We keep losing jobs to people who can supply a wall-mount control enclosure ready to hang beside a machine, so I want our own. It has a door with an emergency stop, a reset push button and an opening for the customer's display. Buyers are small machine builders, and the air in their shops carries dust and dripping oil, so aim for NEMA type 12 once the display is in. The body has to be the 16 x 16 x 8 in trade size. Door and fittings may stand outside it, but everything must fit a wall space 520 mm high and 470 mm wide, with the door shut. One person hangs it on 3/8 in wall bolts, so keep it under 16 kg without the display.

The display needs an opening 228.6 mm wide and 188 mm high. The stop is a standard 22 mm device and the button a 30 mm one. The field cable comes in through an M20 gland from below. Circuits are 24 V, 3 A. Inside I want a removable mounting plate, at least 280 mm square, that carries 20 kg of gear with its centre of gravity up to 100 mm off the plate. The stop gets slapped, so allow 200 N. The door should swing at least 170 degrees and take a padlock with a 9.5 mm shackle, and nobody should get in by the hinge side while it's locked. Door to body earth must stay under 0.1 ohm.

Plan on 3,000 a year and a works cost of about $180, wired, without the display. We have what any enclosure maker has: machining, presses, sheet metal, welding and a paint line. Outside we can call on moulders, foundries, extruders, platers, wire formers and the electrical wholesalers.

# The design

**What the box has to survive**

The loads are modest. With 20 kg of gear and about 14 kg of box, the wall bolts hold 34 kg, or 334 N. The real demands are a seal that stays even round a large door, a 200 N slap on the stop, and a weight that one person can lift.

A moulded or deep-drawn shell would have few seams, but a tool for a box 406 mm square and 203 mm deep is hard to recover from 3,000 a year at $180 each. Folded mild steel needs no large tool, gives an earth path and takes powder coat. Stainless would resist oil no better than paint does here, and it costs more.

I choose 2 mm DC01. Body and door have about 0.69 m² of sheet, and at 15.7 kg/m² that is 10.8 kg. In 3 mm sheet they would weigh 16.2 kg and break the 16 kg limit before anything is fitted.

**Folding the body**

Five separate panels would need seams at every corner. I fold the back, both sides and their front edges from one wrapper, which saves two 406 mm seams, and close its ends with two walls. All bends share a 2 mm inside radius. On the wrapper the small front bends come first and the two deep ones last, while the brake can still reach them. The top and bottom walls share a blank, except for the 20.5 mm gland hole.

A gasket on a flat front would sit in whatever oil runs down it. I turn the front flanges up into a 20 mm collar with its crest turned outward, so drips pass round the opening. The door's skirt hangs 4 mm outside the crest.

The opening is 338 x 331 mm. A 312 mm square mounting plate passes it with 13 mm to spare at top and bottom and 9.5 mm at each side. I set the opening 19.5 mm toward the hinge. Centred, it would push the clamp screws out to 209.5 mm from the middle, beyond the body's edge at 203.2 mm.

**Squeezing the gasket evenly**

The gasket is adhesive neoprene sponge, 12 x 6 mm, cut to length and butted at the corners. It is squeezed by 2 mm, a third of its height. I take its resistance as 0.36 N per mm, still to be tested. Over 1.38 m that makes about 500 N: half goes to the hinge and 125 N to each of two clamps.

A latch through the door would need its own seal, so the clamps stay outside the gasket. One clamp in the middle would leave 184 mm of door edge unsupported on each side. Two clamps, 238 mm apart, leave 65 mm. Under an even load the tip deflection goes with the fourth power of the overhang, so one clamp would be about 64 times worse there.

Each clamp is a channel over a hat-shaped bracket, which keeps it from turning. Its heels stand on the bracket's feet and its nose on a ledge turned out from the door's skirt. The nose is 32 mm from the heel and the screw 8.5 mm, so 125 N at the nose takes 125 x 32 / 8.5 = 470 N in the screw. Once the clamp is level, it can rock about 0.3 mm further before its legs land. That stop limits the nominal squeeze to 39% on the clamp side, however hard someone tightens.

To open, two turns lift the clamp 2.5 mm, and it slides 9 mm outward. The nose covers 5.5 mm of ledge, so it clears by 3.5 mm. A conical spring keeps the clamp up against the screw's head.

Brackets and clamps come to 12,000 small folded parts a year, enough for progressive dies. Both are 2.5 mm DC01. That thickness alone holds only two threads of 1/4-20, so the bracket's hole is extruded to 4.8 mm.

**A hinge that opens wide and can't be robbed**

Two butt hinges would leave the gasket's push to bow the edge between them. A continuous hinge, 337.5 mm long, holds nearly the whole side. Its leaves are 2.5 mm S235, notched on the laser and curled, with 5.4 mm bores for a 5 mm stainless pin. The axis lies outside the skirt, so the door swings to 196 degrees, where its leaf meets the side wall.

For service, the pin pulls out upward. Its bent top end lets it hang by its own weight. A small tab on the door's top skirt stands 3.25 mm above that end when the door is shut, so a padlocked box keeps its pin. The padlock goes through a staple that passes through a slotted hasp. Both are laser cut and folded. A hole beside the door's edge would leave a 9.5 mm shackle hardly any room to thread in, and paint would take more than that. So the hasp lies flush with the door's face, and the staple reaches 43.5 mm up from the front flange. The face is 20 + 4 + 2 = 26 mm above that flange and the hole starts at 33.5 - 6.5 = 27 mm, so the shackle goes straight in over the door.

**The door face**

The door is a folded pan with welded corners. The display opening takes the upper part, and stop and button sit side by side below, 77 mm apart. The strip under the opening is 154 mm wide. Taken alone as a flat beam over 340 mm, less the stop's hole, 200 N gives 17,000 N mm / 88 mm³, or about 190 MPa. That is within the range where DC01 yields, so I count on the 21 mm skirt along its lower edge to share the load.

The stop stands on a yellow film disc, cut with a steel-rule die. The button has an anodised aluminium legend plate.

**Plate, feet and earth**

The mounting plate is 2.5 mm steel on four 3/8-16 collar studs. Each carries 50 N at 13.25 mm from the back, and the upper two also a pull of 36 N; together that is about 8 MPa in the 9.5 mm shank. The gear's 20 N m puts about 31 MPa in the plate.

Four 3 mm feet carry the box. The lower two have open slots, so the installer drops the box over two bolts and then fits the upper ones. Even with all 334 N at the door's face, 232 mm from the wall, the upper feet see 88 N each, or 24 MPa where they leave the flat of the back, 20 mm from the bolt.

Operators, terminals, rail, gland, studs and screws are bought. A 14 AWG lead bonds the door, with its studs and seats masked from paint. The wires cross the hinge in a 320 mm loop between two clips.

**Order of assembly**

The end walls are welded into the wrapper. Brackets, staple, hinge leaf, earth and clip studs, feet and collar studs follow, and then the seams are dressed. The door gets its leaf, hasp and studs. Both weldments are powder coated, with threads, earth seats and hinge bores masked. The gland is fitted, and the mounting plate is built up on the bench and bolted in. The door gets its gasket, operators and wiring, then lies beside the box while its wires are landed. Last come the hinge pin and the clamps.

**Check against the brief**

- Trade size: met, 406.4 x 406.4 x 203.2 mm.
- Wall space: met, 470 mm high and 414 mm wide, or 421 mm with the clamps slid out.
- Mass under 16 kg: met by calculation, about 14 kg.
- Wall bolts, operators and gland: met, with 11.1 mm foot holes for 9.5 mm bolts, and openings of 22.5 mm for the stop, 30.8 mm for the button and 20.5 mm for the M20 gland.
- Display opening: met. Paint takes about 0.15 mm off each way and would leave a cut of 228.6 x 188 mm too small. It is cut to 228.9 x 188.3 mm, which leaves 228.75 x 188.15 mm. The fit is to be tested with a display.
- Circuits at 24 V, 3 A: met on AC, with contacts rated 3 A at 240 V and terminals 24 A. For DC, the contacts' rating is to be confirmed with their maker.
- Mounting plate: size met, 312 mm square and removable. Carrying 20 kg is to be tested: the stresses worked out above are low, but they leave out the stud and foot welds and the 2 mm back round them.
- Slap of 200 N: not shown, as the strip alone may yield. Its stress together with the skirt, and at the edge of the stop's hole, must be worked out before release. If it still yields, the strip needs a stiffener welded behind it. Then it is to be tested.
- Door swing: met, 196 degrees.
- Hinge security: met, as the tab bars the pin.
- Padlock: met. The shackle hole is 13 mm, or about 12.85 mm painted, and clears the door's face by 1 mm, so a 9.5 mm shackle passes.
- Earth under 0.1 ohm: to be tested. The 524 mm lead itself has about 0.004 ohm.
- NEMA type 12: to be tested with a display fitted. Without one the box is open.
- Cost: not costed. Folded mild steel, shared end-wall blanks, bought operators and small dies only serve it. Both the $180 and the output of 3,000 a year have yet to be worked out, from press, welding, paint and wiring times and suppliers' prices.

Some weak spots stay open. The hinge is the only door stop: 90 N at the edge of the wide-open door, 374 mm out, puts about 150 MPa in the skirt, enough to set soft sheet. A door stay that takes this load must be added; the model has none yet. The clamp thread is only 0.76 diameters long, so the tightening torque must be settled by test. Paint adds 2.5 points of squeeze and forming scatter perhaps 9 either way, so many doors will pass 40% on the clamp side. The height of the clamp's nose and the forming tolerance must be reset to keep every door within what the gasket's maker allows. The padlock only bars the door; it adds no sealing force.

design.py (build123d, millimetres) builds the pieces and their assembly, and ends with product, the parts list, where each made piece names the folder of its shop programs. Its other words: bodies: what moves as one, the first standing still; joins: how the copies of a body hold; joints: a tree, each at 0 in the pose drawn; after: joints that move first; holds_by: the pair that keeps a setting, or hand, or load; stops: copies that meet at the end of a range; followers: pushed along until they touch; springs: their two ends; order: each copy with the way it comes from, and how far; show: about six seconds of the product at work; stands: false if it is held, hung or bolted down; mounted: what a wall, door or bench holds; comes_out: pulls right out; carries: the load of its use; yearly: how many are made in a year; spec: the ratings, loads, sizes and flows of such a product; turn: leaves its place by turning; harnesses: wires and cables with their ends, holds and runs, cut to length. Part 1 of 2:

FILE: design.py
"""Wall-mount steel enclosure with a clamped door. It lies on its back; +x is up on the wall."""
import math

from build123d import *


# Body
SIDE, DEPTH = 406.4, 203.2
T = 2
HEAVY_T = 2.5  # clamps, brackets, staple and subpanel
BEND_R = 2
CORNER = BEND_R + T
HALF = SIDE / 2
OPEN_L, OPEN_W, OPEN_Y = 338, 331, 19.5  # clear opening, set over toward the hinge; its crest lies under the gasket
OPEN_X, OPEN_FRONT, OPEN_BACK = OPEN_L / 2, OPEN_Y - OPEN_W / 2, OPEN_Y + OPEN_W / 2
LIP_H, CREST = 20, 9  # collar round the opening and its out-turned edge
GLAND_HOLE, GLAND_Y, GLAND_Z = 20.5, 60, 60  # IEC 62444 M20 cable entry in the bottom wall, with room for the powder
GLAND_D, GLAND_AF, GLAND_H, GLAND_BORE = 20, 25, 27, 13

# Feet, for 3/8 in wall bolts
FOOT_T, FOOT_W, FOOT_OUT, FOOT_R, FOOT_Y = 3, 50, 32, 5, 131
FOOT_LAP = 30  # under the back
BOLT_HOLE, BOLT_OUT, MOUTH_R = 11.1, 16, 3
EYE_D, EYE_AT = 8, (23, 16.5)

# Door and gasket
DOOR_L, DOOR_W, DOOR_Y, SKIRT = 368, 361, OPEN_Y, 21
HINGE_SKIRT = 17.5  # clears the fixed knuckles
LEDGE, LEDGE_SHORT, LEDGE_R = 7.5, 13, 2  # out-turned edge of three skirts, which ends short of the corners
LEDGE_L, END_LEDGE_L = DOOR_L - 2 * LEDGE_SHORT, DOOR_W - 2 * LEDGE_SHORT
RELIEF = 1  # slits at the ends of bends
CUTOUT, CUTOUT_AT = (188.3, 228.9), (64, 7.5)  # 7.4 x 9 in, with room for the powder; the box is tight only once a display closes it
STOP_AT = (-112, CUTOUT_AT[1])
BUTTON_AT = (STOP_AT[0], -69.5)
STOP_HOLE = (22.5, 3.4, 24.4)  # IEC 60947-5-1 D22: diameter, width of the key recess, height over both; with room for the powder
BUTTON_HOLE = (30.8, 5, 33.3)  # IEC 60947-5-1 D30, likewise
GASKET_W, GASKET_T, SQUEEZE = 12, 6, 2
PAN_L, PAN_W = DOOR_L - 2 * CORNER, DOOR_W - 2 * CORNER  # flat of the door
END_GASKET_L = PAN_W - 2 * GASKET_W + 2  # cut long, so that the butt joints press shut

# Heights and edges in the product
FLANGE_Z = FOOT_T + DEPTH
FACE_Z = FLANGE_Z + LIP_H + GASKET_T - SQUEEZE + T
LEDGE_Z = FACE_Z - SKIRT + T
DOOR_FRONT, DOOR_BACK = DOOR_Y - DOOR_W / 2, DOOR_Y + DOOR_W / 2

# Continuous hinge
LEAF_T, BODY_LEAF_W, DOOR_LEAF_W = 2.5, 16, 16.5  # heavy, as the hinge is also the door's stop
KNUCKLES, KNUCKLE_L, KNUCKLE_PLAY, KNUCKLE_BORE, CURL = 9, 37.5, 0.6, 5.4, 285
KNUCKLE_R = KNUCKLE_BORE / 2 + LEAF_T
NOTCH = KNUCKLE_R + 1
HINGE_L = KNUCKLES * KNUCKLE_L
PIN_D, PIN_BEND_R, PIN_TAIL = 5, 7.5, 16
GUARD_W, GUARD_H, GUARD_Y = 8, 3, 173.5  # tab on the top skirt; it bars the pin's tail while the door is shut, so a locked box keeps its pin
HINGE_Y, HINGE_Z = DOOR_BACK + KNUCKLE_R, FLANGE_Z + KNUCKLE_R
OPEN, SWING = 115, 196  # open for work; at the end of its swing the door leaf's far edge meets the side wall

# Clamps; y is measured from the screw
CLAMP_X, SCREW_Y = 119, -190
BRACKET_L, BRACKET_H, BRACKET_FRONT, BRACKET_BACK, BRACKET_R = 58, 15, -12.5, 17.5, 2
HAT_W, HAT_R = 22, 1.5
CLAMP_W, CLAMP_H, CLAMP_FRONT, CLAMP_BACK, NOSE = 29.5, 18.2, -11.5, 27, 7
HEEL, HEEL_R, TAKE_UP = 3, 2, 0.3  # the clamp rocks this far on its heels; then its legs land on the bracket's feet as the gasket's stop
CLAMP_Z = FLANGE_Z + HEAVY_T + CLAMP_H
NOSE_H = CLAMP_Z - LEDGE_Z
CLAMP_SLOT, CLAMP_SLIDE = 6.7, 9  # behind the screw's head
RETAINER_D, RETAINER_BORE, RETAINER_T = 12.7, 6.5, 0.8  # washer between spring and clamp
SPRING_D, SPRING_TIP_D, SPRING_WIRE, SPRING_TURNS = 14, 8.2, 0.8, 3.5  # holds the clamp against the screw's head; its coils nest
SPRING_L = CLAMP_H - BRACKET_H - RETAINER_T
SCREW_D, SCREW_PITCH, SCREW_L, SHANK_L, DOG_L = 6.35, 1.27, 19, 4, 6  # 1/4-20 UNC x 3/4
BOSS_H = 2.3  # extruded collar under the crown; the thread is only 0.76 d long
SLACKEN = 720  # two turns let the gasket spring back and free the clamp
LIFT = SCREW_L - DOG_L - HEAVY_T - RETAINER_T - SPRING_L  # until the screw leaves the bracket
WASHER_D, WASHER_T, HEAD_AF, HEAD_H = 12.8, 1.4, 9.5, 6
DIMPLE_D, DIMPLE_H = 2.7, 0.3  # blind dimples that mark the spot welds; each has a 7 mm nugget under it
BRACKET_DIMPLES = [(-22.5, 3), (22.5, 3)]

# Padlock fitting
HASP_L, HASP_H, HASP_OUT, HASP_R = 56, 16, 24, 6
HASP_SLOT, STAPLE_OUT = (32, 6.2), 17
SLOT_OUT = STAPLE_OUT + 0.8  # room for the door's arc
HASP_DIMPLES = [(-20, 8), (20, 8)]
STAPLE_W, STAPLE_H, STAPLE_R, SHACKLE_HOLE, SHACKLE_Z = 26, 43.5, 10, 13, 33.5  # the hole clears the door's face, so the shackle goes in straight
STAPLE_FOOT = 18

# Operators
DISC_D, DISC_T = 60, 0.5
LEGEND, LEGEND_OFF, LEGEND_T, LEGEND_R = (49, 45), 6, 0.8, 1
STOP_D, STOP_TRAVEL, STOP_TWIST, BUTTON_D, BUTTON_TRAVEL = 22, 5, 45, 30, 4
STOP_BASE_D, STOP_NECK_D, STOP_STEM_D, STOP_SKIRT_D, STOP_HEAD_D = 31, 26.6, 18, 30, 41
STOP_SKIRT_Z, STOP_RIM_Z, STOP_TOP_Z, LENS_Z, RIBS = 17, 38, 46.5, 44, 10
BEZEL_H, CAP_D, RING_D, RING_AF, RING_FLANGE_D, RING_H = 20, 25.5, 35.4, 36.5, 39, 12
SEAL_T, SEAL_GAP, STOP_SEAL_BORE, STOP_SEAL_D, BUTTON_SEAL_D = 1.25, 1, 26, 29.5, 41  # rubber washers of operators and gland
STOP_KEY, BUTTON_KEY, KEY_SHORT = (3, 23.9), (4.6, 32.6), 0.2  # lugs in the key recesses, ending short of nut and ring
STEM_Z, CAP_Z = 10, 14  # lower ends of stem and cap
BARREL_L, BLOCK_L, BLOCK_DEEP, BLOCK_ENTRY = 13, 38, 47, 39  # behind the door

# Subpanel, rail and earthing
PANEL, PANEL_R, PANEL_HOLE, STUD_SPAN = 312, 6, 12.7, 280  # passes the opening with finger room at its ends
STUD_D, STUD_PITCH, STUD_L = 9.525, 25.4 / 16, 28  # 3/8-16 UNC
COLLAR_D, COLLAR_T, COLLAR_H, STUD_FOOT_D = 18, 2.5, 12, 11  # the upset foot suits a short-cycle weld on thin sheet
RAIL_L, RAIL_W, RAIL_H, RAIL_X, RAIL_SCREWS = 250, 35, 7.5, -90, 225  # IEC 60715 TH 35-7.5
RAIL_SCREW_D, RAIL_SCREW_PITCH, RAIL_SCREW_L = 5, 0.8, 10
TERMINALS, TERMINAL_W, TERMINAL_L, TERMINAL_ENTRY, END_STOP_W = 4, 5.2, 47.7, 17, 8
EARTH_D, EARTH_L, EARTH_NUT_H, WELD_FLANGE, LUG_T = 6, 16, 5.2, 1, 1  # ISO 13918 PT M6
SEAT_T, CONE_D, CONE_T = 1.6, 12, 1.4  # a lug or clip lies between a seat washer and the conical washer of its nut
CLIP_D, CLIP_W, CLIP_T, CLIP_LINER, CLIP_REACH = 8, 15, 1, 1.8, 14
CLIP_R = CLIP_D / 2 + CLIP_LINER + CLIP_T
PANEL_Z = FOOT_T + T + COLLAR_H
RAIL_Z = PANEL_Z + HEAVY_T
MOUNT_W, MOUNT_H = 19, 5

UP = (Align.CENTER, Align.CENTER, Align.MIN)
DOWN = (Align.CENTER, Align.CENTER, Align.MAX)


def rim(edge):
    """Middle line of front flange, collar and crest, from the wall to this edge of the opening."""
    s = 1 if edge > 0 else -1
    flange, crest = DEPTH - T / 2, DEPTH + LIP_H - T / 2
    return [(s * (HALF - T / 2), flange), (edge + s * T / 2, flange), (edge + s * T / 2, crest), (edge + s * CREST, crest)]


def both_sides(half):
    return [(-x, y) for x, y in reversed(half)] + half


# Middle lines of the bent sections
WRAPPER_LINE = rim(OPEN_FRONT)[::-1] + both_sides([(HALF - T / 2, T / 2)]) + rim(OPEN_BACK)
WALL_LINE = [(HALF - T / 2, T)] + rim(OPEN_X)
DOOR_END_LINE = both_sides([(DOOR_L / 2 - T / 2, -T / 2), (DOOR_L / 2 - T / 2, -SKIRT)])
DOOR_SIDE_LINE = [(T / 2 - DOOR_W / 2, -SKIRT), *both_sides([(DOOR_W / 2 - T / 2, -T / 2)]), (DOOR_W / 2 - T / 2, -HINGE_SKIRT)]
LEDGE_LINE = [(-DOOR_W / 2 - LEDGE, T / 2 - SKIRT), (T / 2 - DOOR_W / 2, T / 2 - SKIRT)] + DOOR_SIDE_LINE[1:]
END_LEDGE_LINE = both_sides([(DOOR_L / 2 - T / 2, -T / 2), (DOOR_L / 2 - T / 2, T / 2 - SKIRT), (DOOR_L / 2 + LEDGE, T / 2 - SKIRT)])
HAT_X, LEG_X = (HAT_W - HEAVY_T) / 2, (CLAMP_W - HEAVY_T) / 2
BRACKET_LINE = both_sides([(HAT_X, BRACKET_H - HEAVY_T / 2), (HAT_X, HEAVY_T / 2), (BRACKET_L / 2, HEAVY_T / 2)])
CLAMP_LINE = both_sides([(LEG_X, -HEAVY_T / 2), (LEG_X, -CLAMP_H)])
HASP_LINE = [(-HASP_OUT, T / 2), (-T / 2, T / 2), (-T / 2, HASP_H)]
STAPLE_LINE = [(0, STAPLE_H), (0, HEAVY_T / 2), (STAPLE_FOOT, HEAVY_T / 2)]


def bent(line, t=T, r=BEND_R):
    """Section of a sheet that is bent at the corners of its middle line."""
    with BuildSketch() as sheet:
        with BuildLine():
            FilletPolyline(*line, radius=r + t / 2)
        trace(line_width=t)
    return sheet.sketch


def turned(*outline):
    """Solid of revolution about z, from (radius, z) corners."""
    with BuildPart() as solid:
        with BuildSketch(Plane.XZ):
            Polygon(*outline, align=None)
        revolve(axis=Axis.Z)
    return solid.part


def flats(across, z, height, sides=6):
    """Spanner flats with their top corners taken off."""
    with BuildPart() as solid:
        with BuildSketch(Plane.XY.offset(z)):
            RegularPolygon(across / 2, sides, major_radius=False, rotation=90 + 180 / sides)
        extrude(amount=height)
        add(turned((0, z), (0.48 * across + 2 * height, z), (0.48 * across, z + height), (0, z + height)), mode=Mode.INTERSECT)
    return solid.part


def keyed(d, width, height):
    """Circle with a key that points up the wall."""
    with BuildSketch() as outline:
        Circle(d / 2)
        Rectangle(height - d / 2, width, align=(Align.MIN, Align.CENTER))
    return outline.sketch


def make_wrapper():
    tip, lip = HALF - CORNER, OPEN_X + CORNER
    with BuildPart() as wrapper:
        with BuildSketch(Plane.YZ):
            add(bent(WRAPPER_LINE))
        extrude(amount=HALF, both=True)
        with BuildSketch(Plane.XY.offset(DEPTH - T)):  # mitres of the front flanges
            Polygon((HALF, -tip), (HALF, tip), (tip, tip), (lip, OPEN_BACK + CORNER), (lip, OPEN_FRONT - CORNER), (tip, -tip), align=None)
            mirror(about=Plane.YZ)
        extrude(amount=T, mode=Mode.SUBTRACT)
        with Locations(*[(s * (lip + HALF) / 2, 0, DEPTH) for s in (-1, 1)]):  # ends of the lips
            Box(HALF - lip, SIDE, LIP_H, align=UP, mode=Mode.SUBTRACT)
    return wrapper.part


def make_top_wall():
    tip, lip = HALF - CORNER, OPEN_X + CORNER
    with BuildPart() as wall:
        with BuildSketch(Plane.XZ):
            add(bent(WALL_LINE))
        extrude(amount=HALF - T, both=True)
        fillet(wall.edges().filter_by(Axis.X).group_by(Axis.Z)[0], BEND_R)
        for s, edge in ((-1, OPEN_FRONT), (1, OPEN_BACK)):
            with BuildSketch(Plane.XY.offset(DEPTH - CORNER)):  # mitre of the front flange
                Polygon((HALF, s * HALF), (HALF, s * tip), (tip, s * tip), (lip, edge + s * CORNER), (lip, s * HALF), align=None)
            extrude(amount=CORNER, dir=(0, 0, 1), mode=Mode.SUBTRACT)
            with Locations((OPEN_X + CORNER / 2, edge + s * HALF, DEPTH - T)):  # the collar fits between the wrapper's
                Box(CORNER, SIDE, LIP_H + T, align=UP, mode=Mode.SUBTRACT)
            with Locations((OPEN_X, edge + s * (CREST + HALF), DEPTH)):  # the crest closes the corner
                Box(2 * CREST, SIDE, LIP_H, align=UP, mode=Mode.SUBTRACT)
    return wall.part


def make_bottom_wall():
    with BuildPart() as wall:
        add(make_top_wall().mirror(Plane.YZ))
        with BuildSketch(Plane.YZ.offset(-HALF)), Locations((GLAND_Y, GLAND_Z)):
            Circle(GLAND_HOLE / 2)
        extrude(amount=T, mode=Mode.SUBTRACT)
    return wall.part


def make_top_foot():
    with BuildPart() as foot:
        with BuildSketch():
            with Locations(((FOOT_OUT - FOOT_LAP) / 2, 0)):
                RectangleRounded(FOOT_OUT + FOOT_LAP, FOOT_W, FOOT_R)
            with Locations((BOLT_OUT, 0)):
                Circle(BOLT_HOLE / 2, mode=Mode.SUBTRACT)
        extrude(amount=FOOT_T)
    return foot.part


def make_bottom_foot():
    with BuildPart() as foot:
        add(make_top_foot())
        with BuildSketch():
            with Locations((BOLT_OUT, 0)):  # open slot that drops over the bolt
                Rectangle(FOOT_OUT, BOLT_HOLE, align=(Align.MIN, Align.CENTER))
            with Locations(EYE_AT):
                Circle(EYE_D / 2)
        extrude(amount=FOOT_T, mode=Mode.SUBTRACT)
        fillet(foot.edges().filter_by(Axis.Z).group_by(Axis.X)[-1].sort_by(Axis.Y)[1:3], MOUTH_R)
    return foot.part


def make_door():
    with BuildPart() as door:
        with BuildSketch(Plane.YZ):
            add(bent(DOOR_SIDE_LINE))
        extrude(amount=DOOR_L / 2, both=True)
        with GridLocations(DOOR_L - CORNER, 0, 2, 1):
            Box(CORNER, PAN_W, T, align=DOWN, mode=Mode.SUBTRACT)
        with BuildSketch(Plane.XZ):
            add(bent(DOOR_END_LINE))
        extrude(amount=PAN_W / 2 - RELIEF, both=True)
        with Locations((0, 0, -SKIRT)), GridLocations(DOOR_L - T, 0, 2, 1):  # the end skirts close the corners
            Box(T, DOOR_W - 2 * T - RELIEF / 2, SKIRT - CORNER - RELIEF, align=UP)
        with Locations((0, -DOOR_W / 2, -SKIRT)):  # ledge for the clamps
            Box(LEDGE_L + 2 * RELIEF, 2 * T, CORNER + RELIEF, align=UP, mode=Mode.SUBTRACT)
        with BuildSketch(Plane.YZ):
            add(bent(LEDGE_LINE))
        extrude(amount=LEDGE_L / 2, both=True)
        with Locations((0, 0, -SKIRT)), GridLocations(DOOR_L, 0, 2, 1):  # ledges of the end skirts
            Box(2 * T, END_LEDGE_L + 2 * RELIEF, CORNER + RELIEF, align=UP, mode=Mode.SUBTRACT)
        with BuildSketch(Plane.XZ):
            add(bent(END_LEDGE_LINE))
        extrude(amount=END_LEDGE_L / 2, both=True)
        with Locations((DOOR_L / 2 - T / 2, GUARD_Y, -SKIRT)):
            Box(T, GUARD_W, GUARD_H, align=DOWN)
        tips = door.edges().filter_by(Axis.Z)
        fillet(tips.group_by(Axis.X)[0] + tips.group_by(Axis.X)[-1] + tips.group_by(Axis.Y)[0], LEDGE_R)
        with BuildSketch():
            add(door_holes())
        extrude(amount=-T, mode=Mode.SUBTRACT)
    return door.part


def door_holes():
    with BuildSketch() as holes:
        with Locations(CUTOUT_AT):
            Rectangle(*CUTOUT)
        with Locations(STOP_AT):
            add(keyed(*STOP_HOLE))
        with Locations(BUTTON_AT):
            add(keyed(*BUTTON_HOLE))
    return holes.sketch


def gasket(length):
    with BuildPart() as strip:
        Box(length, GASKET_W, GASKET_T)
    return strip.part


def make_side_gasket():
    return gasket(PAN_L)


def make_end_gasket():
    return gasket(END_GASKET_L)


def leaf(width, notches):
    """Hinge leaf about its pin, which lies along x; the leaf points to -y."""
    with BuildPart() as strip:
        with BuildSketch(Plane.XZ), Locations((0, LEAF_T / 2 - KNUCKLE_R)):
            Rectangle(HINGE_L, LEAF_T)
        revolve(axis=Axis.X, revolution_arc=CURL)
        with Locations((0, -width / 2, -KNUCKLE_R)):
            Box(HINGE_L, width, LEAF_T, align=UP)
        with GridLocations(2 * KNUCKLE_L, 0, notches, 1):
            Box(KNUCKLE_L + KNUCKLE_PLAY, 2 * NOTCH, 2 * NOTCH, mode=Mode.SUBTRACT)
    return strip.part


def make_body_leaf():
    return leaf(BODY_LEAF_W, KNUCKLES // 2)


def make_door_leaf():
    return leaf(DOOR_LEAF_W, KNUCKLES // 2 + 1)


def make_hinge_pin():
    top = HINGE_L / 2 + PIN_BEND_R
    with BuildPart() as pin:
        with BuildLine(Plane.XZ):  # on the wall it hangs by its bent tail
            FilletPolyline((-HINGE_L / 2, 0), (top, 0), (top, PIN_TAIL), radius=PIN_BEND_R)
        with BuildSketch(Plane.YZ.offset(-HINGE_L / 2)):
            Circle(PIN_D / 2)
        sweep()
    return pin.part


def make_bracket():
    with BuildPart() as bracket:
        with BuildSketch(Plane.XZ.offset(-BRACKET_FRONT)):
            add(bent(BRACKET_LINE, HEAVY_T, HAT_R))
        extrude(amount=BRACKET_BACK - BRACKET_FRONT, dir=(0, 1, 0))
        ends = bracket.edges().filter_by(Axis.Z).group_by(Axis.X)
        fillet(ends[0] + ends[-1], BRACKET_R)
        with Locations((0, 0, BRACKET_H - HEAVY_T)):
            Cylinder((SCREW_D + HEAVY_T) / 2, BOSS_H, align=DOWN)
        Hole(SCREW_D / 2)
        with Locations((0, 0, HEAVY_T)), Locations(*BRACKET_DIMPLES):
            Hole(DIMPLE_D / 2, DIMPLE_H)
    return bracket.part


def make_clamp():
    with BuildPart() as clamp:
        with BuildSketch(Plane.XZ.offset(-CLAMP_FRONT)):
            add(bent(CLAMP_LINE, HEAVY_T))
        extrude(amount=CLAMP_BACK - CLAMP_FRONT, dir=(0, 1, 0))
        with BuildSketch(Plane.YZ) as side:  # the heels stand on the bracket's feet, the nose on the door's ledge
            Polygon((CLAMP_FRONT, 0), (CLAMP_FRONT, -CLAMP_H), (CLAMP_FRONT + HEEL, -CLAMP_H), (CLAMP_BACK - NOSE, TAKE_UP - CLAMP_H),
                    (CLAMP_BACK - NOSE, -NOSE_H), (CLAMP_BACK, -NOSE_H), (CLAMP_BACK, 0), align=None)
            heel, _, step, nose = [corners.sort_by(Axis.Y)[0] for corners in side.vertices().group_by(Axis.X)]
            fillet([heel, step, nose], HEEL_R)
        extrude(amount=CLAMP_W, both=True, mode=Mode.INTERSECT)
        with BuildSketch(), Locations((0, CLAMP_SLIDE / 2)):
            SlotCenterToCenter(CLAMP_SLIDE, CLAMP_SLOT, rotation=90)
        extrude(amount=-HEAVY_T, mode=Mode.SUBTRACT)
    return clamp.part


def make_hasp():
    with BuildPart() as hasp:
        with BuildSketch(Plane.YZ):
            add(bent(HASP_LINE))
        extrude(amount=HASP_L / 2, both=True)
        fillet(hasp.edges().filter_by(Axis.Y).group_by(Axis.Z)[-1] + hasp.edges().filter_by(Axis.Z).group_by(Axis.Y)[0], HASP_R)
        with BuildSketch(), Locations((0, -SLOT_OUT)):
            SlotOverall(*HASP_SLOT)
        extrude(amount=T, mode=Mode.SUBTRACT)
        with Locations(Plane.XZ.offset(T)), Locations(*HASP_DIMPLES):
            Hole(DIMPLE_D / 2, DIMPLE_H)
    return hasp.part


def make_staple():
    with BuildPart() as staple:
        with BuildSketch(Plane.YZ):
            add(bent(STAPLE_LINE, HEAVY_T))
        extrude(amount=STAPLE_W / 2, both=True)
        fillet(staple.edges().filter_by(Axis.Y).group_by(Axis.Z)[-1], STAPLE_R)
        with BuildSketch(Plane.XZ), Locations((0, SHACKLE_Z)):
            Circle(SHACKLE_HOLE / 2)
        extrude(amount=HEAVY_T, both=True, mode=Mode.SUBTRACT)
    return staple.part


def panel_blank():
    with BuildPart() as panel:
        with BuildSketch():
            RectangleRounded(PANEL, PANEL, PANEL_R)
            with GridLocations(STUD_SPAN, STUD_SPAN, 2, 2):
                Circle(PANEL_HOLE / 2, mode=Mode.SUBTRACT)
        extrude(amount=HEAVY_T)
    return panel.part


def make_subpanel():
    with BuildPart() as panel:
        add(panel_blank())
        with Locations((RAIL_X, 0)), GridLocations(0, RAIL_SCREWS, 1, 2):  # tapped M5, so that the rail is changed from the front
            Hole(RAIL_SCREW_D / 2)
    return panel.part


def make_legend_disc():
    with BuildPart() as disc:
        with BuildSketch():
            Circle(DISC_D / 2)
            add(keyed(*STOP_HOLE), mode=Mode.SUBTRACT)
        extrude(amount=DISC_T)
    return disc.part


def make_legend_plate():
    with BuildPart() as plate:
        with BuildSketch():
            with Locations((LEGEND_OFF, 0)):
                RectangleRounded(*LEGEND, LEGEND_R)
            add(keyed(*BUTTON_HOLE), mode=Mode.SUBTRACT)
        extrude(amount=LEGEND_T)
    return plate.part


# Bought parts

def make_clamp_screw():
    r = SCREW_D / 2
    with BuildPart() as screw:
        add(turned((0, -SCREW_L), (2.2, -SCREW_L), (2.2, DOG_L - SCREW_L - 1), (r, DOG_L - SCREW_L), (r, 0),
                   (WASHER_D / 2, 0), (WASHER_D / 2, WASHER_T), (0, WASHER_T)))
        chamfer(screw.edges().group_by(Axis.Z)[-1], 0.5)
        add(flats(HEAD_AF, WASHER_T, HEAD_H - WASHER_T))
        with Locations((0, 0, HEAD_H)):
            Box(WASHER_D, 1.6, 2.4, align=DOWN, mode=Mode.SUBTRACT)
    return screw.part


def washer(bore, d, t):
    return turned((bore / 2, 0), (d / 2, 0), (d / 2, t), (bore / 2, t))


def make_clamp_washer():
    return washer(RETAINER_BORE, RETAINER_D, RETAINER_T)  # the tabs that catch behind the screw's thread are left off


def make_clamp_spring():
    path = []
    for n in range(round(12 * SPRING_TURNS) + 1):
        turn = n / 12
        r = (SPRING_D - SPRING_WIRE - (SPRING_D - SPRING_TIP_D) * turn / SPRING_TURNS) / 2
        rise = min(max((turn - 0.5) / (SPRING_TURNS - 1), 0), 1)  # half a turn lies flat at each end
        path.append((r * math.cos(math.tau * turn), r * math.sin(math.tau * turn), SPRING_WIRE / 2 + rise * (SPRING_L - SPRING_WIRE)))
    with BuildPart() as spring:
        with BuildLine():
            coil = Spline(*path)
        with BuildSketch(Plane(coil @ 0, z_dir=coil % 0)):
            Circle(SPRING_WIRE / 2)
        sweep(is_frenet=True)
    return spring.part


def make_stop_seal():
    return washer(STOP_SEAL_BORE, STOP_SEAL_D, SEAL_T)


def make_button_seal():
    with BuildPart() as seal:
        with BuildSketch():
            Circle(BUTTON_SEAL_D / 2)
            add(keyed(BUTTON_D, *BUTTON_KEY), mode=Mode.SUBTRACT)
        extrude(amount=SEAL_T)
    return seal.part


def make_gland_seal():
    return washer(GLAND_D, GLAND_AF - 1, SEAL_T)


def make_stop_body():
    r, base, neck, bore = STOP_D / 2, STOP_BASE_D / 2, STOP_NECK_D / 2, STOP_STEM_D / 2 + 0.2
    top, floor = STOP_SKIRT_Z + 1, STEM_Z - STOP_TRAVEL
    with BuildPart() as body:
        add(turned((0, -BARREL_L), (r, -BARREL_L), (r, SEAL_GAP), (base - 0.6, SEAL_GAP), (base - 0.6, 0), (base, 0),
                   (base - 0.7, 7), (neck, 7.5), (neck, top), (bore, top), (bore, floor), (0, floor)))
        with BuildSketch(Plane.XY.offset(SEAL_GAP)):
            add(keyed(STOP_D, *STOP_KEY))
        extrude(amount=KEY_SHORT - SEAL_GAP - DISC_T - T)
    return body.part


def make_stop_head():
    r, stem, bore, roof = STOP_HEAD_D / 2, STOP_STEM_D / 2, STOP_NECK_D / 2 + 0.3, STOP_SKIRT_Z + STOP_TRAVEL + 2
    with BuildPart() as head:
        add(turned((0, STEM_Z), (stem, STEM_Z), (stem, roof), (bore, roof), (bore, STOP_SKIRT_Z), (STOP_SKIRT_D / 2, STOP_SKIRT_Z),
                   (r, STOP_RIM_Z), (r - 0.5, STOP_RIM_Z + 5), (stem, STOP_TOP_Z), (stem, LENS_Z), (0, LENS_Z)))
        fillet(head.edges().filter_by(GeomType.CIRCLE).sort_by(SortBy.RADIUS)[-2:], 3)
        with Locations((0, 0, STOP_RIM_Z - 1)), PolarLocations(r - 1, RIBS, start_angle=-90):  # grip ribs
            Cylinder(1.1, 6, rotation=(0, 12, 0))
    return head.part


def dome(d, z, height, rise):
    """Round cap whose face rises to the middle."""
    with BuildPart() as cap:
        with BuildSketch(Plane.XZ):
            with BuildLine():
                Polyline((d / 2, z + height), (d / 2, z), (0, z), (0, z + height + rise))
                TangentArc((0, z + height + rise), (d / 2, z + height), tangent=(1, 0))
            make_face()
        revolve(axis=Axis.Z)
    return cap.part


def make_stop_lens():
    return dome(STOP_STEM_D - 1, LENS_Z, STOP_TOP_Z - LENS_Z, 2)


def ring_nut(d, across, height):
    with BuildPart() as nut:
        add(flats(across, 0, height))
        Hole(d / 2)
    return nut.part


def make_stop_nut():
    return ring_nut(STOP_D, 27, 6)


def make_contact_block():
    with BuildPart() as block:
        with Locations((0, 0, -BARREL_L)):
            Box(30, 30, 6, align=DOWN)
            Box(10, BLOCK_L, BLOCK_DEEP - BARREL_L, align=DOWN)
        with Locations((0, 0, -BLOCK_ENTRY)), GridLocations(0, BLOCK_L, 1, 2):  # wire entries
            Box(4.5, 12, 4.5, mode=Mode.SUBTRACT)
        with Locations((0, 0, -BLOCK_DEEP)), GridLocations(0, BLOCK_L - 10, 1, 2):  # wells of the terminal screws
            Cylinder(3, 6, mode=Mode.SUBTRACT)
    return block.part


def make_button_barrel():
    r, bore, seat, floor = BUTTON_D / 2, CAP_D / 2 + 0.25, -T - LEGEND_T - SEAL_GAP, CAP_Z - BUTTON_TRAVEL
    with BuildPart() as barrel:
        add(turned((0, -BARREL_L), (BUTTON_SEAL_D / 2, -BARREL_L), (BUTTON_SEAL_D / 2, seat), (r, seat),
                   (r, BEZEL_H), (bore, BEZEL_H), (bore, floor), (0, floor)))
        fillet(barrel.edges().group_by(Axis.Z)[-1], 0.7)
        with BuildSketch(Plane.XY.offset(seat)):  # the lug also keys the legend plate
            add(keyed(BUTTON_D, *BUTTON_KEY))
        extrude(amount=-seat - KEY_SHORT)
    return barrel.part


def make_button_cap():
    return dome(CAP_D, CAP_Z, BEZEL_H - CAP_Z - 0.5, 1)


def make_button_ring():
    r, flange = RING_D / 2, RING_FLANGE_D / 2
    with BuildPart() as ring:
        add(turned((0, 0), (flange, 0), (flange, 3), (r, 3), (r, RING_H), (0, RING_H)))
        fillet(ring.edges().group_by(Axis.Z)[-1], 1.5)
        add(flats(RING_AF, 3, RING_H / 2, sides=8))
        with PolarLocations(flange, 8, start_angle=22.5):  # notches under the corners
            Box(2, 3.5, 0.8, align=UP, mode=Mode.SUBTRACT)
        Hole(BUTTON_D / 2)
    return ring.part


def make_collar_stud():
    r, foot, collar, under = STUD_D / 2, STUD_FOOT_D / 2, COLLAR_D / 2, COLLAR_H - COLLAR_T
    return turned((0, 0), (foot, 0), (foot, WELD_FLANGE), (r, WELD_FLANGE), (r, under), (collar, under), (collar, COLLAR_H),
                  (r, COLLAR_H), (r, STUD_L - 1), (r - 1, STUD_L), (0, STUD_L))


def make_earth_stud():
    r = EARTH_D / 2
    return turned((0, 0), (3.75, 0), (3.75, WELD_FLANGE), (r, WELD_FLANGE), (r, EARTH_L - 0.6), (r - 0.6, EARTH_L), (0, EARTH_L))


def make_panel_nut():
    with BuildPart() as nut:  # teeth under the flange left off
        add(flats(14.3, 0, 8.7))
        add(turned((0, 0), (9.5, 0), (9.5, 1.1), (6.4, 2.3), (0, 2.3)))
        Hole(STUD_D / 2)
    return nut.part


def make_earth_nut():
    with BuildPart() as nut:  # the free-turning conical washer is drawn pressed flat and as one with the nut
        Cylinder(CONE_D / 2, CONE_T, align=UP)
        add(flats(10, CONE_T, EARTH_NUT_H))
        Hole(EARTH_D / 2)
    return nut.part


def make_seat_washer():
    """Lies on the bare sheet, round the stud's weld flange."""
    return washer(8.4, 16, SEAT_T)


def make_cable_clip():
    with BuildPart() as clip:  # its two legs drawn as one
        with BuildSketch():
            Circle(CLIP_W / 2)
            Rectangle(CLIP_REACH, CLIP_W, align=(Align.MIN, Align.CENTER))
        extrude(amount=2 * CLIP_T)
        Hole(3.2)
        with Locations(Pos(CLIP_REACH, 0, CLIP_R) * Rot(90, 0, 0)):
            Cylinder(CLIP_R, CLIP_W)
            Hole(CLIP_R - CLIP_T)
    return clip.part


def make_clip_liner():
    with BuildPart() as liner, Locations(Pos(CLIP_REACH, 0, CLIP_R) * Rot(90, 0, 0)):
        Cylinder(CLIP_R - CLIP_T, CLIP_W + 2.4)
        Hole(CLIP_D / 2)
    return liner.part


def make_rail_screw():
    with BuildPart() as screw:
        add(turned((0, -RAIL_SCREW_L), (RAIL_SCREW_D / 2, -RAIL_SCREW_L), (RAIL_SCREW_D / 2, 0), (4.75, 0), (4.75, 3.7), (0, 3.7)))
        fillet(screw.edges().group_by(Axis.Z)[-1], 2)
        with Locations((0, 0, 3.7)), PolarLocations(0, 2, angular_range=180):
            Box(5, 1, 2.5, align=DOWN, mode=Mode.SUBTRACT)
    return screw.part


def make_rail():
    with BuildPart() as rail:
        with BuildSketch(Plane.XZ):
            Polygon(*both_sides([(13.5, 0), (13.5, RAIL_H - 1), (RAIL_W / 2, RAIL_H - 1), (RAIL_W / 2, RAIL_H), (12.5, RAIL_H), (12.5, 1)]), align=None)
        extrude(amount=RAIL_L / 2, both=True)
        with BuildSketch(), GridLocations(0, 25, 1, RAIL_L // 25):
            SlotOverall(15, 5.3, rotation=90)
        extrude(amount=1, mode=Mode.SUBTRACT)
    return rail.part


def rail_block(width, height):
    """Block with an IEC 60715 foot; z = 0 is the face of the rail's lips."""
    with BuildPart() as block:
        Box(TERMINAL_L, width, height, align=UP)
        Box(TERMINAL_L, width, 5.5, align=DOWN)
        Box(RAIL_W - 3, width, 5.5, align=DOWN, mode=Mode.SUBTRACT)
        Box(RAIL_W + 0.2, width, 1.2, align=DOWN, mode=Mode.SUBTRACT)
    return block.part


def make_terminal():
    with BuildPart() as terminal:
        add(rail_block(TERMINAL_W, 31.5))
        Box(33.4, TERMINAL_W, 42, align=UP)
        with Locations((0, 0, TERMINAL_ENTRY)), GridLocations(TERMINAL_L, 0, 2, 1):  # wire entries
            Box(16, 3.6, 8, mode=Mode.SUBTRACT)
        with Locations((0, 0, 42)), GridLocations(24, 0, 2, 1):  # wells of the clamping screws
            Hole(1.8, 10)
    return terminal.part


def make_end_stop():
    with BuildPart() as stop:
        add(rail_block(END_STOP_W, 28))
        with Locations((0, 0, 28)):
            Hole(2.8, 10)
    return stop.part


def make_gland():
    with BuildPart() as gland:  # body, cable seal and dome nut as one
        add(turned((0, -8), (GLAND_D / 2, -8), (GLAND_D / 2, SEAL_GAP), (12, SEAL_GAP), (12, GLAND_H), (0, GLAND_H)))
        fillet(gland.edges().group_by(Axis.Z)[-1], 5)
        add(flats(GLAND_AF, SEAL_GAP, 5.5))
        add(flats(GLAND_AF, 7.5, 10))
        Hole(GLAND_BORE / 2)
    return gland.part


def make_gland_nut():
    return ring_nut(GLAND_D, 26, 6)


def make_gland_plug():
    """Shuts the gland until the installer's cable takes its place."""
    r = GLAND_BORE / 2
    return turned((0, 7), (r, 7), (r, GLAND_H), (r + 1.5, GLAND_H), (r + 1.5, GLAND_H + 2), (0, GLAND_H + 2))


def make_tie_mount():
    with BuildPart() as mount:
        Box(MOUNT_W, MOUNT_W, 2, align=UP)
        Box(6, 9, MOUNT_H, align=UP)
        with Locations((0, 0, 2)):  # the tie passes under the bridge
            Box(6, 5, 1.8, align=UP, mode=Mode.SUBTRACT)
    return mount.part

# Places
BODY = Pos(0, 0, FOOT_T)
DOOR = Pos(0, DOOR_Y, FACE_Z)
HINGE = Pos(0, HINGE_Y, HINGE_Z)
FLIP = Rot(180, 0, 0)
STOP = DOOR * Pos(*STOP_AT, DISC_T)
BUTTON = DOOR * Pos(*BUTTON_AT, LEGEND_T)
ACROSS = Rot(0, 0, 90)
CLAMPS = [Pos(x, SCREW_Y, CLAMP_Z) for x in (-CLAMP_X, CLAMP_X)]
CROWNS = [Pos(x, SCREW_Y, FLANGE_Z + BRACKET_H) for x in (-CLAMP_X, CLAMP_X)]
STUDS = [Pos(0, OPEN_Y) * place for place in GridLocations(STUD_SPAN, STUD_SPAN, 2, 2)]  # under the opening, for gun and socket
RAIL_BOLTS = [Pos(RAIL_X, OPEN_Y + s * RAIL_SCREWS / 2) for s in (-1, 1)]
GLAND = BODY * Pos(-HALF, GLAND_Y, GLAND_Z) * Rot(0, -90, 0)
ROW = Pos(RAIL_X, GLAND_Y, RAIL_Z + RAIL_H)
*POLES, EARTH_POLE = [ROW * place for place in GridLocations(0, TERMINAL_W, 1, TERMINALS + 1)]
IN_DOOR, ON_SIDE = Pos(0, 0, FACE_Z - T) * FLIP, Pos(0, HALF - T) * Rot(90, 0, 0)
EARTHS = [Pos(40, 0, 55) * ON_SIDE, Pos(-120, 80) * IN_DOOR, Pos(-75, 0, 80) * ON_SIDE]
CLIPS = [Pos(-10, 0, 112) * ON_SIDE * Rot(0, 0, -90), Pos(-60, 164) * IN_DOOR * ACROSS]  # each side of the hinge
MOUNTS = [Pos(-60, 30) * IN_DOOR, Pos(-45, 110) * IN_DOOR, Pos(-35, 115, RAIL_Z)]

if __name__ == "__main__":
    assembly = Compound(children=[
        BODY * make_wrapper(),  # Wrapper-1
        BODY * make_top_wall(),  # Top wall-1
        BODY * make_bottom_wall(),  # Bottom wall-1
        *[Pos(HALF, y) * make_top_foot() for y in (-FOOT_Y, FOOT_Y)],  # Top foot
        *[Pos(-HALF, y) * Rot(0, 0, 180) * make_bottom_foot() for y in (-FOOT_Y, FOOT_Y)],  # Bottom foot
        *[Pos(x, SCREW_Y, FLANGE_Z) * make_bracket() for x in (-CLAMP_X, CLAMP_X)],  # Bracket
        Pos(0, DOOR_FRONT - STAPLE_OUT, FLANGE_Z) * make_staple(),  # Staple-1
        HINGE * make_body_leaf(),  # Body leaf-1
        HINGE * Rot(-90, 0, 0) * make_door_leaf(),  # Door leaf-1
        HINGE * Rot(95, 0, 0) * make_hinge_pin(),  # Hinge pin-1
        DOOR * make_door(),  # Door-1
        Pos(0, DOOR_FRONT, FACE_Z) * Rot(0, 180, 0) * make_hasp(),  # Hasp-1
        *[DOOR * Pos(0, s * (PAN_W - GASKET_W) / 2, -T - GASKET_T / 2) * make_side_gasket() for s in (-1, 1)],  # Side gasket
        *[DOOR * Pos(s * (PAN_L - GASKET_W) / 2, 0, -T - GASKET_T / 2) * ACROSS * make_end_gasket() for s in (-1, 1)],  # End gasket
        *[place * make_clamp() for place in CLAMPS],  # Clamp
        *[place * Rot(0, 0, 60) * make_clamp_screw() for place in CLAMPS],  # Clamp screw
        *[place * Pos(0, 0, -HEAVY_T - RETAINER_T) * make_clamp_washer() for place in CLAMPS],  # Clamp washer
        *[place * make_clamp_spring() for place in CROWNS],  # Clamp spring
        DOOR * Pos(*STOP_AT) * make_legend_disc(),  # Legend disc-1
        STOP * make_stop_body(),  # Stop body-1
        STOP * make_stop_seal(),  # Stop seal-1
        STOP * make_stop_head(),  # Stop head-1
        STOP * make_stop_lens(),  # Stop lens-1
        DOOR * Pos(*STOP_AT, -T) * FLIP * make_stop_nut(),  # Stop nut-1
        STOP * make_contact_block(),  # Stop contacts-1
        DOOR * Pos(*BUTTON_AT) * make_legend_plate(),  # Legend plate-1
        BUTTON * make_button_barrel(),  # Button barrel-1
        DOOR * Pos(*BUTTON_AT, -T) * FLIP * make_button_seal(),  # Button seal-1
        BUTTON * make_button_cap(),  # Button cap-1
        BUTTON * make_button_ring(),  # Button ring-1
        BUTTON * make_contact_block(),  # Button contacts-1
        *[place * Pos(0, 0, FOOT_T + T) * make_collar_stud() for place in STUDS],  # Collar stud
        Pos(0, OPEN_Y, PANEL_Z) * make_subpanel(),  # Subpanel-1
        *[place * Pos(0, 0, RAIL_Z) * make_panel_nut() for place in STUDS],  # Panel nut
        Pos(RAIL_X, OPEN_Y, RAIL_Z) * make_rail(),  # Rail-1
        *[place * Pos(0, 0, RAIL_Z + 1) * make_rail_screw() for place in RAIL_BOLTS],  # Rail screw
        *[place * make_terminal() for place in POLES],  # Terminal
        EARTH_POLE * make_terminal(),  # Earth terminal-1
        *[ROW * place * make_end_stop() for place in GridLocations(0, (TERMINALS + 1) * TERMINAL_W + END_STOP_W, 1, 2)],  # End stop
        *[place * make_earth_stud() for place in EARTHS],  # Earth stud
        *[place * make_earth_stud() for place in CLIPS],  # Clip stud
        *[place * make_seat_washer() for place in EARTHS + CLIPS],  # Seat washer
        *[place * Pos(0, 0, SEAT_T) * make_cable_clip() for place in CLIPS],  # Cable clip
        *[place * Pos(0, 0, SEAT_T) * make_clip_liner() for place in CLIPS],  # Clip liner
        *[place * Pos(0, 0, SEAT_T + LUG_T) * make_earth_nut() for place in EARTHS],  # Earth nut
        *[place * Pos(0, 0, SEAT_T + 2 * CLIP_T) * make_earth_nut() for place in CLIPS],  # Clip nut
        GLAND * make_gland(),  # Gland-1
        GLAND * make_gland_seal(),  # Gland seal-1
        GLAND * make_gland_plug(),  # Gland plug-1
        GLAND * Pos(0, 0, -T) * FLIP * make_gland_nut(),  # Gland nut-1
        *[place * make_tie_mount() for place in MOUNTS],  # Tie mount
    ])


def made(folder, finish="#a3a99b paint", material="steel DC01", **more):
    return {"folder": folder, "material": material, "finish": finish, **more}


def bought(name, material, finish, grams, **more):
    return {"bought": name, "material": material, "finish": finish, "grams": grams, **more}


def thread(male, d, pitch, z0, z1):
    return [{"male": male, "d": d, "pitch": pitch, "from": [0, 0, z0], "to": [0, 0, z1]}]


def copies(name, count):
    return [f"{name}-{n + 1}" for n in range(count)]


def at(place, x=0, y=0, z=0):
    return [round(v, 2) for v in (place * Pos(x, y, z)).position]


def put(names, way=(0, 0, 1), travel=40):
    return {"put": [names] if isinstance(names, str) else names, "from": way, "travel": travel}


STOP_UNIT = "emergency stop button 22 mm, 41 mm tapered head, twist release, 1 NC, 240 V 3 A"
BUTTON_UNIT = "oil-tight push button 30 mm, momentary, flush, 1 NO, 240 V 3 A"
GLAND_UNIT = "dome cable gland M20 x 1.5 with locknut, sealing ring and blanking plug, nylon"
CLIP_UNIT = "cushioned steel loop clip for an 8 mm bundle, 15 wide, 6.4 hole"
M6_STUD = bought("weld stud M6 x 16, ISO 13918 PT, steel 4.8, copper plated", "mild steel S235", "copper plated steel", 3, threads=thread(True, EARTH_D, 1, WELD_FLANGE, EARTH_L))
M6_NUT = bought("hexagon nut M6 with captive smooth conical washer, class 8, zinc plated", "steel", "zinc steel", 3.3, threads=thread(False, EARTH_D, 1, CONE_T, CONE_T + EARTH_NUT_H))
BELOW, INSIDE = (0, 0, -1), (0, -1, 0)
UNCLAMPED = {"screw 1": SLACKEN, "screw 2": SLACKEN, "clamp 1": CLAMP_SLIDE, "clamp 2": CLAMP_SLIDE}
GASKETS = copies("Side gasket", 2) + copies("End gasket", 2)
FEET = copies("Top foot", 2) + copies("Bottom foot", 2)

# The machine's fused 24 V circuits and its earth land on the free side of the terminals.
# Harness: two wires from each operator to the terminals, the body's earth lead and the door's bonding lead
NETS = ["STOP_IN", "STOP_OUT", "RESET_IN", "RESET_OUT"]
CONTACTS = [(name, place, s) for name, place in (("Stop contacts-1", STOP), ("Button contacts-1", BUTTON)) for s in (-1, 1)]
HARNESS = {
    "name": "Door harness", "after": "Button ring-1",
    "ends": {
        **{f"c{n}": {"on": name, "by": "ferrule", "at": at(place, 0, s * BLOCK_L / 2, -BLOCK_ENTRY), "out": [0, s, 0]} for n, (name, place, s) in enumerate(CONTACTS, 1)},
        **{f"x{n}": {"on": f"Terminal-{n}", "by": "ferrule", "at": at(place, TERMINAL_L / 2, 0, TERMINAL_ENTRY), "out": [1, 0, 0]} for n, place in enumerate(POLES, 1)},
        "pe_box": {"on": "Earth stud-1", "by": "ring M6", "at": at(EARTHS[0], z=SEAT_T), "out": [0, 0, 1], "row": [0, -1, 0]},
        "pe_in": {"on": "Earth terminal-1", "by": "ferrule", "at": at(EARTH_POLE, TERMINAL_L / 2, 0, TERMINAL_ENTRY), "out": [1, 0, 0]},
        "pe_main": {"on": "Earth stud-3", "by": "ring M6", "at": at(EARTHS[2], z=SEAT_T), "out": BELOW, "row": [0, -1, 0]},
        "pe_door": {"on": "Earth stud-2", "by": "ring M6", "at": at(EARTHS[1], z=SEAT_T), "out": [1, 0, 0], "row": BELOW},
    },
    "holds": {
        **{f"t{n}": {"tie": f"Tie mount-{n}", "at": at(place, z=MOUNT_H + 4), "along": Plane(place).y_dir} for n, place in enumerate(MOUNTS, 1)},
        **{f"p{n}": {"by": f"Clip liner-{n}", "at": at(place, CLIP_REACH, 0, SEAT_T + CLIP_R), "along": Plane(place).y_dir} for n, place in enumerate(CLIPS, 1)},
    },
    "runs": [
        ["c1", 85, "t1"], ["c3", 150, "t1"], ["c4", 90, "t1"], ["c2", 105, "t2"], ["pe_door", 85, "t2"], ["t1", 85, "t2", 49, "p2"],
        {"via": ["p2", 320, [-150, 165, 160], "p1"], "cover": "spiral"},  # loop across the hinge, still slack with the door wide open
        ["p1", 70, "pe_box"], ["p1", 140, "t3"], ["t3", 85, "x1"], ["t3", 78, "x2"], ["t3", 72, "x3"], ["t3", 66, "x4"],
        ["t3", 60, "pe_in"], ["t3", 120, "pe_main"],
    ],
    "wires": [*[[net, f"c{n}.1", f"x{n}.1", "AWG18 blue flex", 3] for n, net in enumerate(NETS, 1)],
              ["PE", "pe_in.1", "pe_main.1", "AWG14 green-yellow flex"], ["PE", "pe_door.1", "pe_box.1", "AWG14 green-yellow flex"]],
}

product = {
    "name": "Wall-mount electrical enclosure, 16 x 16 x 8 in",
    "yearly": 3000,
    "pieces": {
        "Wrapper": made("wrapper"),
        "Top wall": made("top_wall"),
        "Bottom wall": made("bottom_wall"),
        "Top foot": made("top_foot", material="mild steel S235"),
        "Bottom foot": made("bottom_foot", material="mild steel S235"),
        "Bracket": made("bracket", threads=thread(False, SCREW_D, SCREW_PITCH, BRACKET_H - HEAVY_T - BOSS_H, BRACKET_H)),
        "Staple": made("staple"),
        "Body leaf": made("body_leaf", material="mild steel S235"),
        "Door leaf": made("door_leaf", material="mild steel S235"),
        "Hinge pin": made("hinge_pin", "stainless steel", "stainless steel 304"),
        "Door": made("door"),
        "Hasp": made("hasp"),
        "Side gasket": made("side_gasket", "black foam", "foam"),  # closed-cell neoprene with adhesive back
        "End gasket": made("end_gasket", "black foam", "foam"),
        "Clamp": made("clamp", "zinc steel"),
        "Subpanel": made("subpanel", "white paint"),
        "Legend disc": made("legend_disc", "#e3cf45 plastic", "PET"),
        "Legend plate": made("legend_plate", "aluminium", "aluminium 5052-H32"),
        "Clamp screw": bought("slotted hexagon washer head screw 1/4-20 UNC x 3/4, grade 5, dog point", "steel", "zinc steel", 6, threads=thread(True, SCREW_D, SCREW_PITCH, -SHANK_L, DOG_L - SCREW_L)),
        "Clamp washer": bought("self-retaining washer for 1/4 in screws, 12.7 x 0.8, nylon", "PA6", "white plastic", 0.1),
        "Clamp spring": bought("conical compression spring 14 to 8.2 across, wire 0.8, free length 11, 1.2 N/mm", "stainless spring steel 301", "stainless steel", 0.5),
        "Stop body": bought(STOP_UNIT, "PA6", "#d2b81e plastic", 14, threads=thread(True, STOP_D, 1.5, -BARREL_L, -0.5)),
        "Stop head": bought(STOP_UNIT, "PA6", "#e04434 plastic", 16),
        "Stop lens": bought(STOP_UNIT, "PC", "#8e2f35 plastic", 1),
        "Stop seal": bought(STOP_UNIT, "rubber NBR", "black rubber", 0.4),
        "Stop nut": bought(STOP_UNIT, "PA6", "grey plastic", 4, threads=thread(False, STOP_D, 1.5, 0, 6)),
        "Stop contacts": bought(STOP_UNIT, "PA6", "dark grey plastic", 17),
        "Button barrel": bought(BUTTON_UNIT, "zinc", "chrome", 70, threads=thread(True, BUTTON_D, 1.5, -T, 12)),
        "Button cap": bought(BUTTON_UNIT, "PC", "#6e2428 plastic", 3),
        "Button seal": bought(BUTTON_UNIT, "rubber NBR", "black rubber", 0.7),
        "Button ring": bought(BUTTON_UNIT, "zinc", "chrome", 25, threads=thread(False, BUTTON_D, 1.5, 0, 12)),
        "Button contacts": bought(BUTTON_UNIT, "PA6", "dark grey plastic", 17),
        "Collar stud": bought("collar weld stud 3/8-16 UNC", "mild steel S235", "steel", 18, threads=thread(True, STUD_D, STUD_PITCH, COLLAR_H, STUD_L)),
        "Panel nut": bought("serrated flange nut 3/8-16 UNC, zinc plated", "steel", "zinc steel", 9, threads=thread(False, STUD_D, STUD_PITCH, 0, 8.7)),
        "Rail": bought("DIN rail 35 x 7.5, slotted, 250 long", "steel", "zinc steel", 80),
        "Rail screw": {"bought": "ISO7045 M5x10"},
        "Terminal": bought("feed-through screw terminal block for DIN rail, 2.5 mm2, 800 V 24 A", "PA6-GF30 V0", "light grey plastic", 7.3),
        # the earth terminal's foot is metal and clamps the rail; it is drawn like the others
        "Earth terminal": bought("protective earth screw terminal block for DIN rail, 2.5 mm2", "PA6-GF30 V0", "#7fae2e plastic", 10),
        "End stop": bought("screw-clamp end stop for 35 mm rail", "PA6", "grey plastic", 9),
        "Earth stud": M6_STUD,
        "Clip stud": M6_STUD,
        "Seat washer": {"bought": "ISO7089 M8"},
        "Earth nut": M6_NUT,
        "Clip nut": M6_NUT,
        "Cable clip": bought(CLIP_UNIT, "steel", "zinc steel", 8.6),
        "Clip liner": bought(CLIP_UNIT, "rubber EPDM", "black rubber", 1.3),
        "Gland": bought(GLAND_UNIT, "PA6", "light grey plastic", 13, threads=thread(True, GLAND_D, 1.5, SEAL_GAP, -8)),
        "Gland seal": bought(GLAND_UNIT, "rubber NBR", "black rubber", 0.2),
        "Gland plug": bought(GLAND_UNIT, "PA6", "light grey plastic", 3),
        "Gland nut": bought(GLAND_UNIT, "PA6", "light grey plastic", 2, threads=thread(False, GLAND_D, 1.5, 0, 6)),
        "Tie mount": bought("self-adhesive cable tie mount 19 x 19", "PA6", "white plastic", 1),
    },
    "bodies": {
        "box": ["Wrapper-1"],
        "door": ["Door-1", "Door leaf-1", "Hasp-1", *GASKETS, "Legend disc-1", "Stop body-1", "Stop nut-1", "Stop contacts-1", "Legend plate-1",
                 "Stop seal-1", "Button seal-1", "Button barrel-1", "Button ring-1", "Button contacts-1",
                 "Earth stud-2", "Seat washer-2", "Earth nut-2", *copies("Tie mount", 2),
                 "Clip stud-2", "Seat washer-5", "Cable clip-2", "Clip liner-2", "Clip nut-2"],
        "pin": ["Hinge pin-1"],
        "stop head": ["Stop head-1", "Stop lens-1"],
        "button cap": ["Button cap-1"],
        **{f"screw {n}": [f"Clamp screw-{n}"] for n in (1, 2)},
        **{f"washer {n}": [f"Clamp washer-{n}"] for n in (1, 2)},
        **{f"clamp {n}": [f"Clamp-{n}"] for n in (1, 2)},
    },
    "joins": [
        # the wall seams and the door's own corners are welded all along, which fills their 1 mm reliefs; beads undrawn
        *[[name, "Wrapper-1", "weld"] for name in ["Top wall-1", "Bottom wall-1", *FEET, "Staple-1", "Body leaf-1"]],  # arc welds
        *[[name, "Wrapper-1", "weld"] for name in [*copies("Bracket", 2), *copies("Collar stud", 4), "Earth stud-1", "Earth stud-3", "Clip stud-1"]],  # spot and stud welds
        *[[name, "Door-1", "weld"] for name in ["Hasp-1", "Door leaf-1", "Earth stud-2", "Clip stud-2"]],  # spot and stud welds; three spots behind each knuckle
        *[[name, "Door-1", "glue"] for name in [*GASKETS, "Legend disc-1", *copies("Tie mount", 2)]],  # adhesive backs
        ["Tie mount-3", "Subpanel-1", "glue"],
        *[[name, "Rail-1", "clamp"] for name in copies("End stop", 2)],  # their screws are undrawn
    ],
    "joints": [
        *[{"name": f"screw {n}", "type": "screw", "on": "box", "moves": f"screw {n}", "at": at(place), "axis": [0, 0, 1], "pitch": SCREW_PITCH,
           "range": [0, round(360 * LIFT / SCREW_PITCH)], "comes_out": True} for n, place in enumerate(CLAMPS, 1)],
        # washer and clamp rise with the screw's head; the clamp's slight rock on its heels is left out
        *[{"name": f"lift {n}", "type": "slide", "on": "box", "moves": f"washer {n}", "at": at(place), "axis": [0, 0, 1], "range": [0, LIFT], "comes_out": True}
          for n, place in enumerate(CLAMPS, 1)],
        *[{"name": f"clamp {n}", "type": "slide", "on": f"washer {n}", "moves": f"clamp {n}", "at": at(place), "axis": [0, -1, 0], "range": [0, CLAMP_SLIDE],
           "after": {f"screw {n}": SLACKEN}, "holds_by": [f"Clamp screw-{n}", f"Clamp-{n}"]} for n, place in enumerate(CLAMPS, 1)],
        {"name": "door", "type": "hinge", "on": "box", "moves": "door", "at": at(HINGE), "axis": [-1, 0, 0], "range": [0, SWING], "holds_by": "hand", "after": UNCLAMPED},
        # the pin can also turn a little in the knuckles, and on the wall its weight keeps it in
        {"name": "pin", "type": "slide", "on": "box", "moves": "pin", "at": at(HINGE), "axis": [1, 0, 0], "range": [0, HINGE_L], "comes_out": True,
         "after": {**UNCLAMPED, "door": OPEN}},
        # the head latches inside the unit, and a twist releases it
        {"name": "stop", "type": "turn-slide", "on": "door", "moves": "stop head", "at": at(STOP), "axis": BELOW,
         "range": {"slide": [0, STOP_TRAVEL], "turn": [0, STOP_TWIST]}, "holds_by": ["Stop head-1", "Stop body-1"]},
        {"name": "button", "type": "slide", "on": "door", "moves": "button cap", "at": at(BUTTON), "axis": BELOW, "range": [0, BUTTON_TRAVEL]},
    ],
    "followers": [{"joint": f"lift {n}", "between": [f"Clamp-{n}", f"Clamp screw-{n}"], "toward": 1} for n in (1, 2)],
    "springs": [{"copy": f"Clamp spring-{n}", "from": ["box", at(place)], "to": [f"washer {n}", at(place, z=SPRING_L)]} for n, place in enumerate(CROWNS, 1)],
    "stops": [
        {"joint": "door", "at": SWING, "between": ["Door leaf-1", "Wrapper-1"]},
        {"joint": "stop.slide", "at": STOP_TRAVEL, "between": ["Stop head-1", "Stop body-1"]},
        {"joint": "button", "at": BUTTON_TRAVEL, "between": ["Button cap-1", "Button barrel-1"]},
        *[{"joint": f"clamp {n}", "at": end, "between": [f"Clamp-{n}", f"Clamp screw-{n}"]} for n in (1, 2) for end in (0, CLAMP_SLIDE)],
    ],
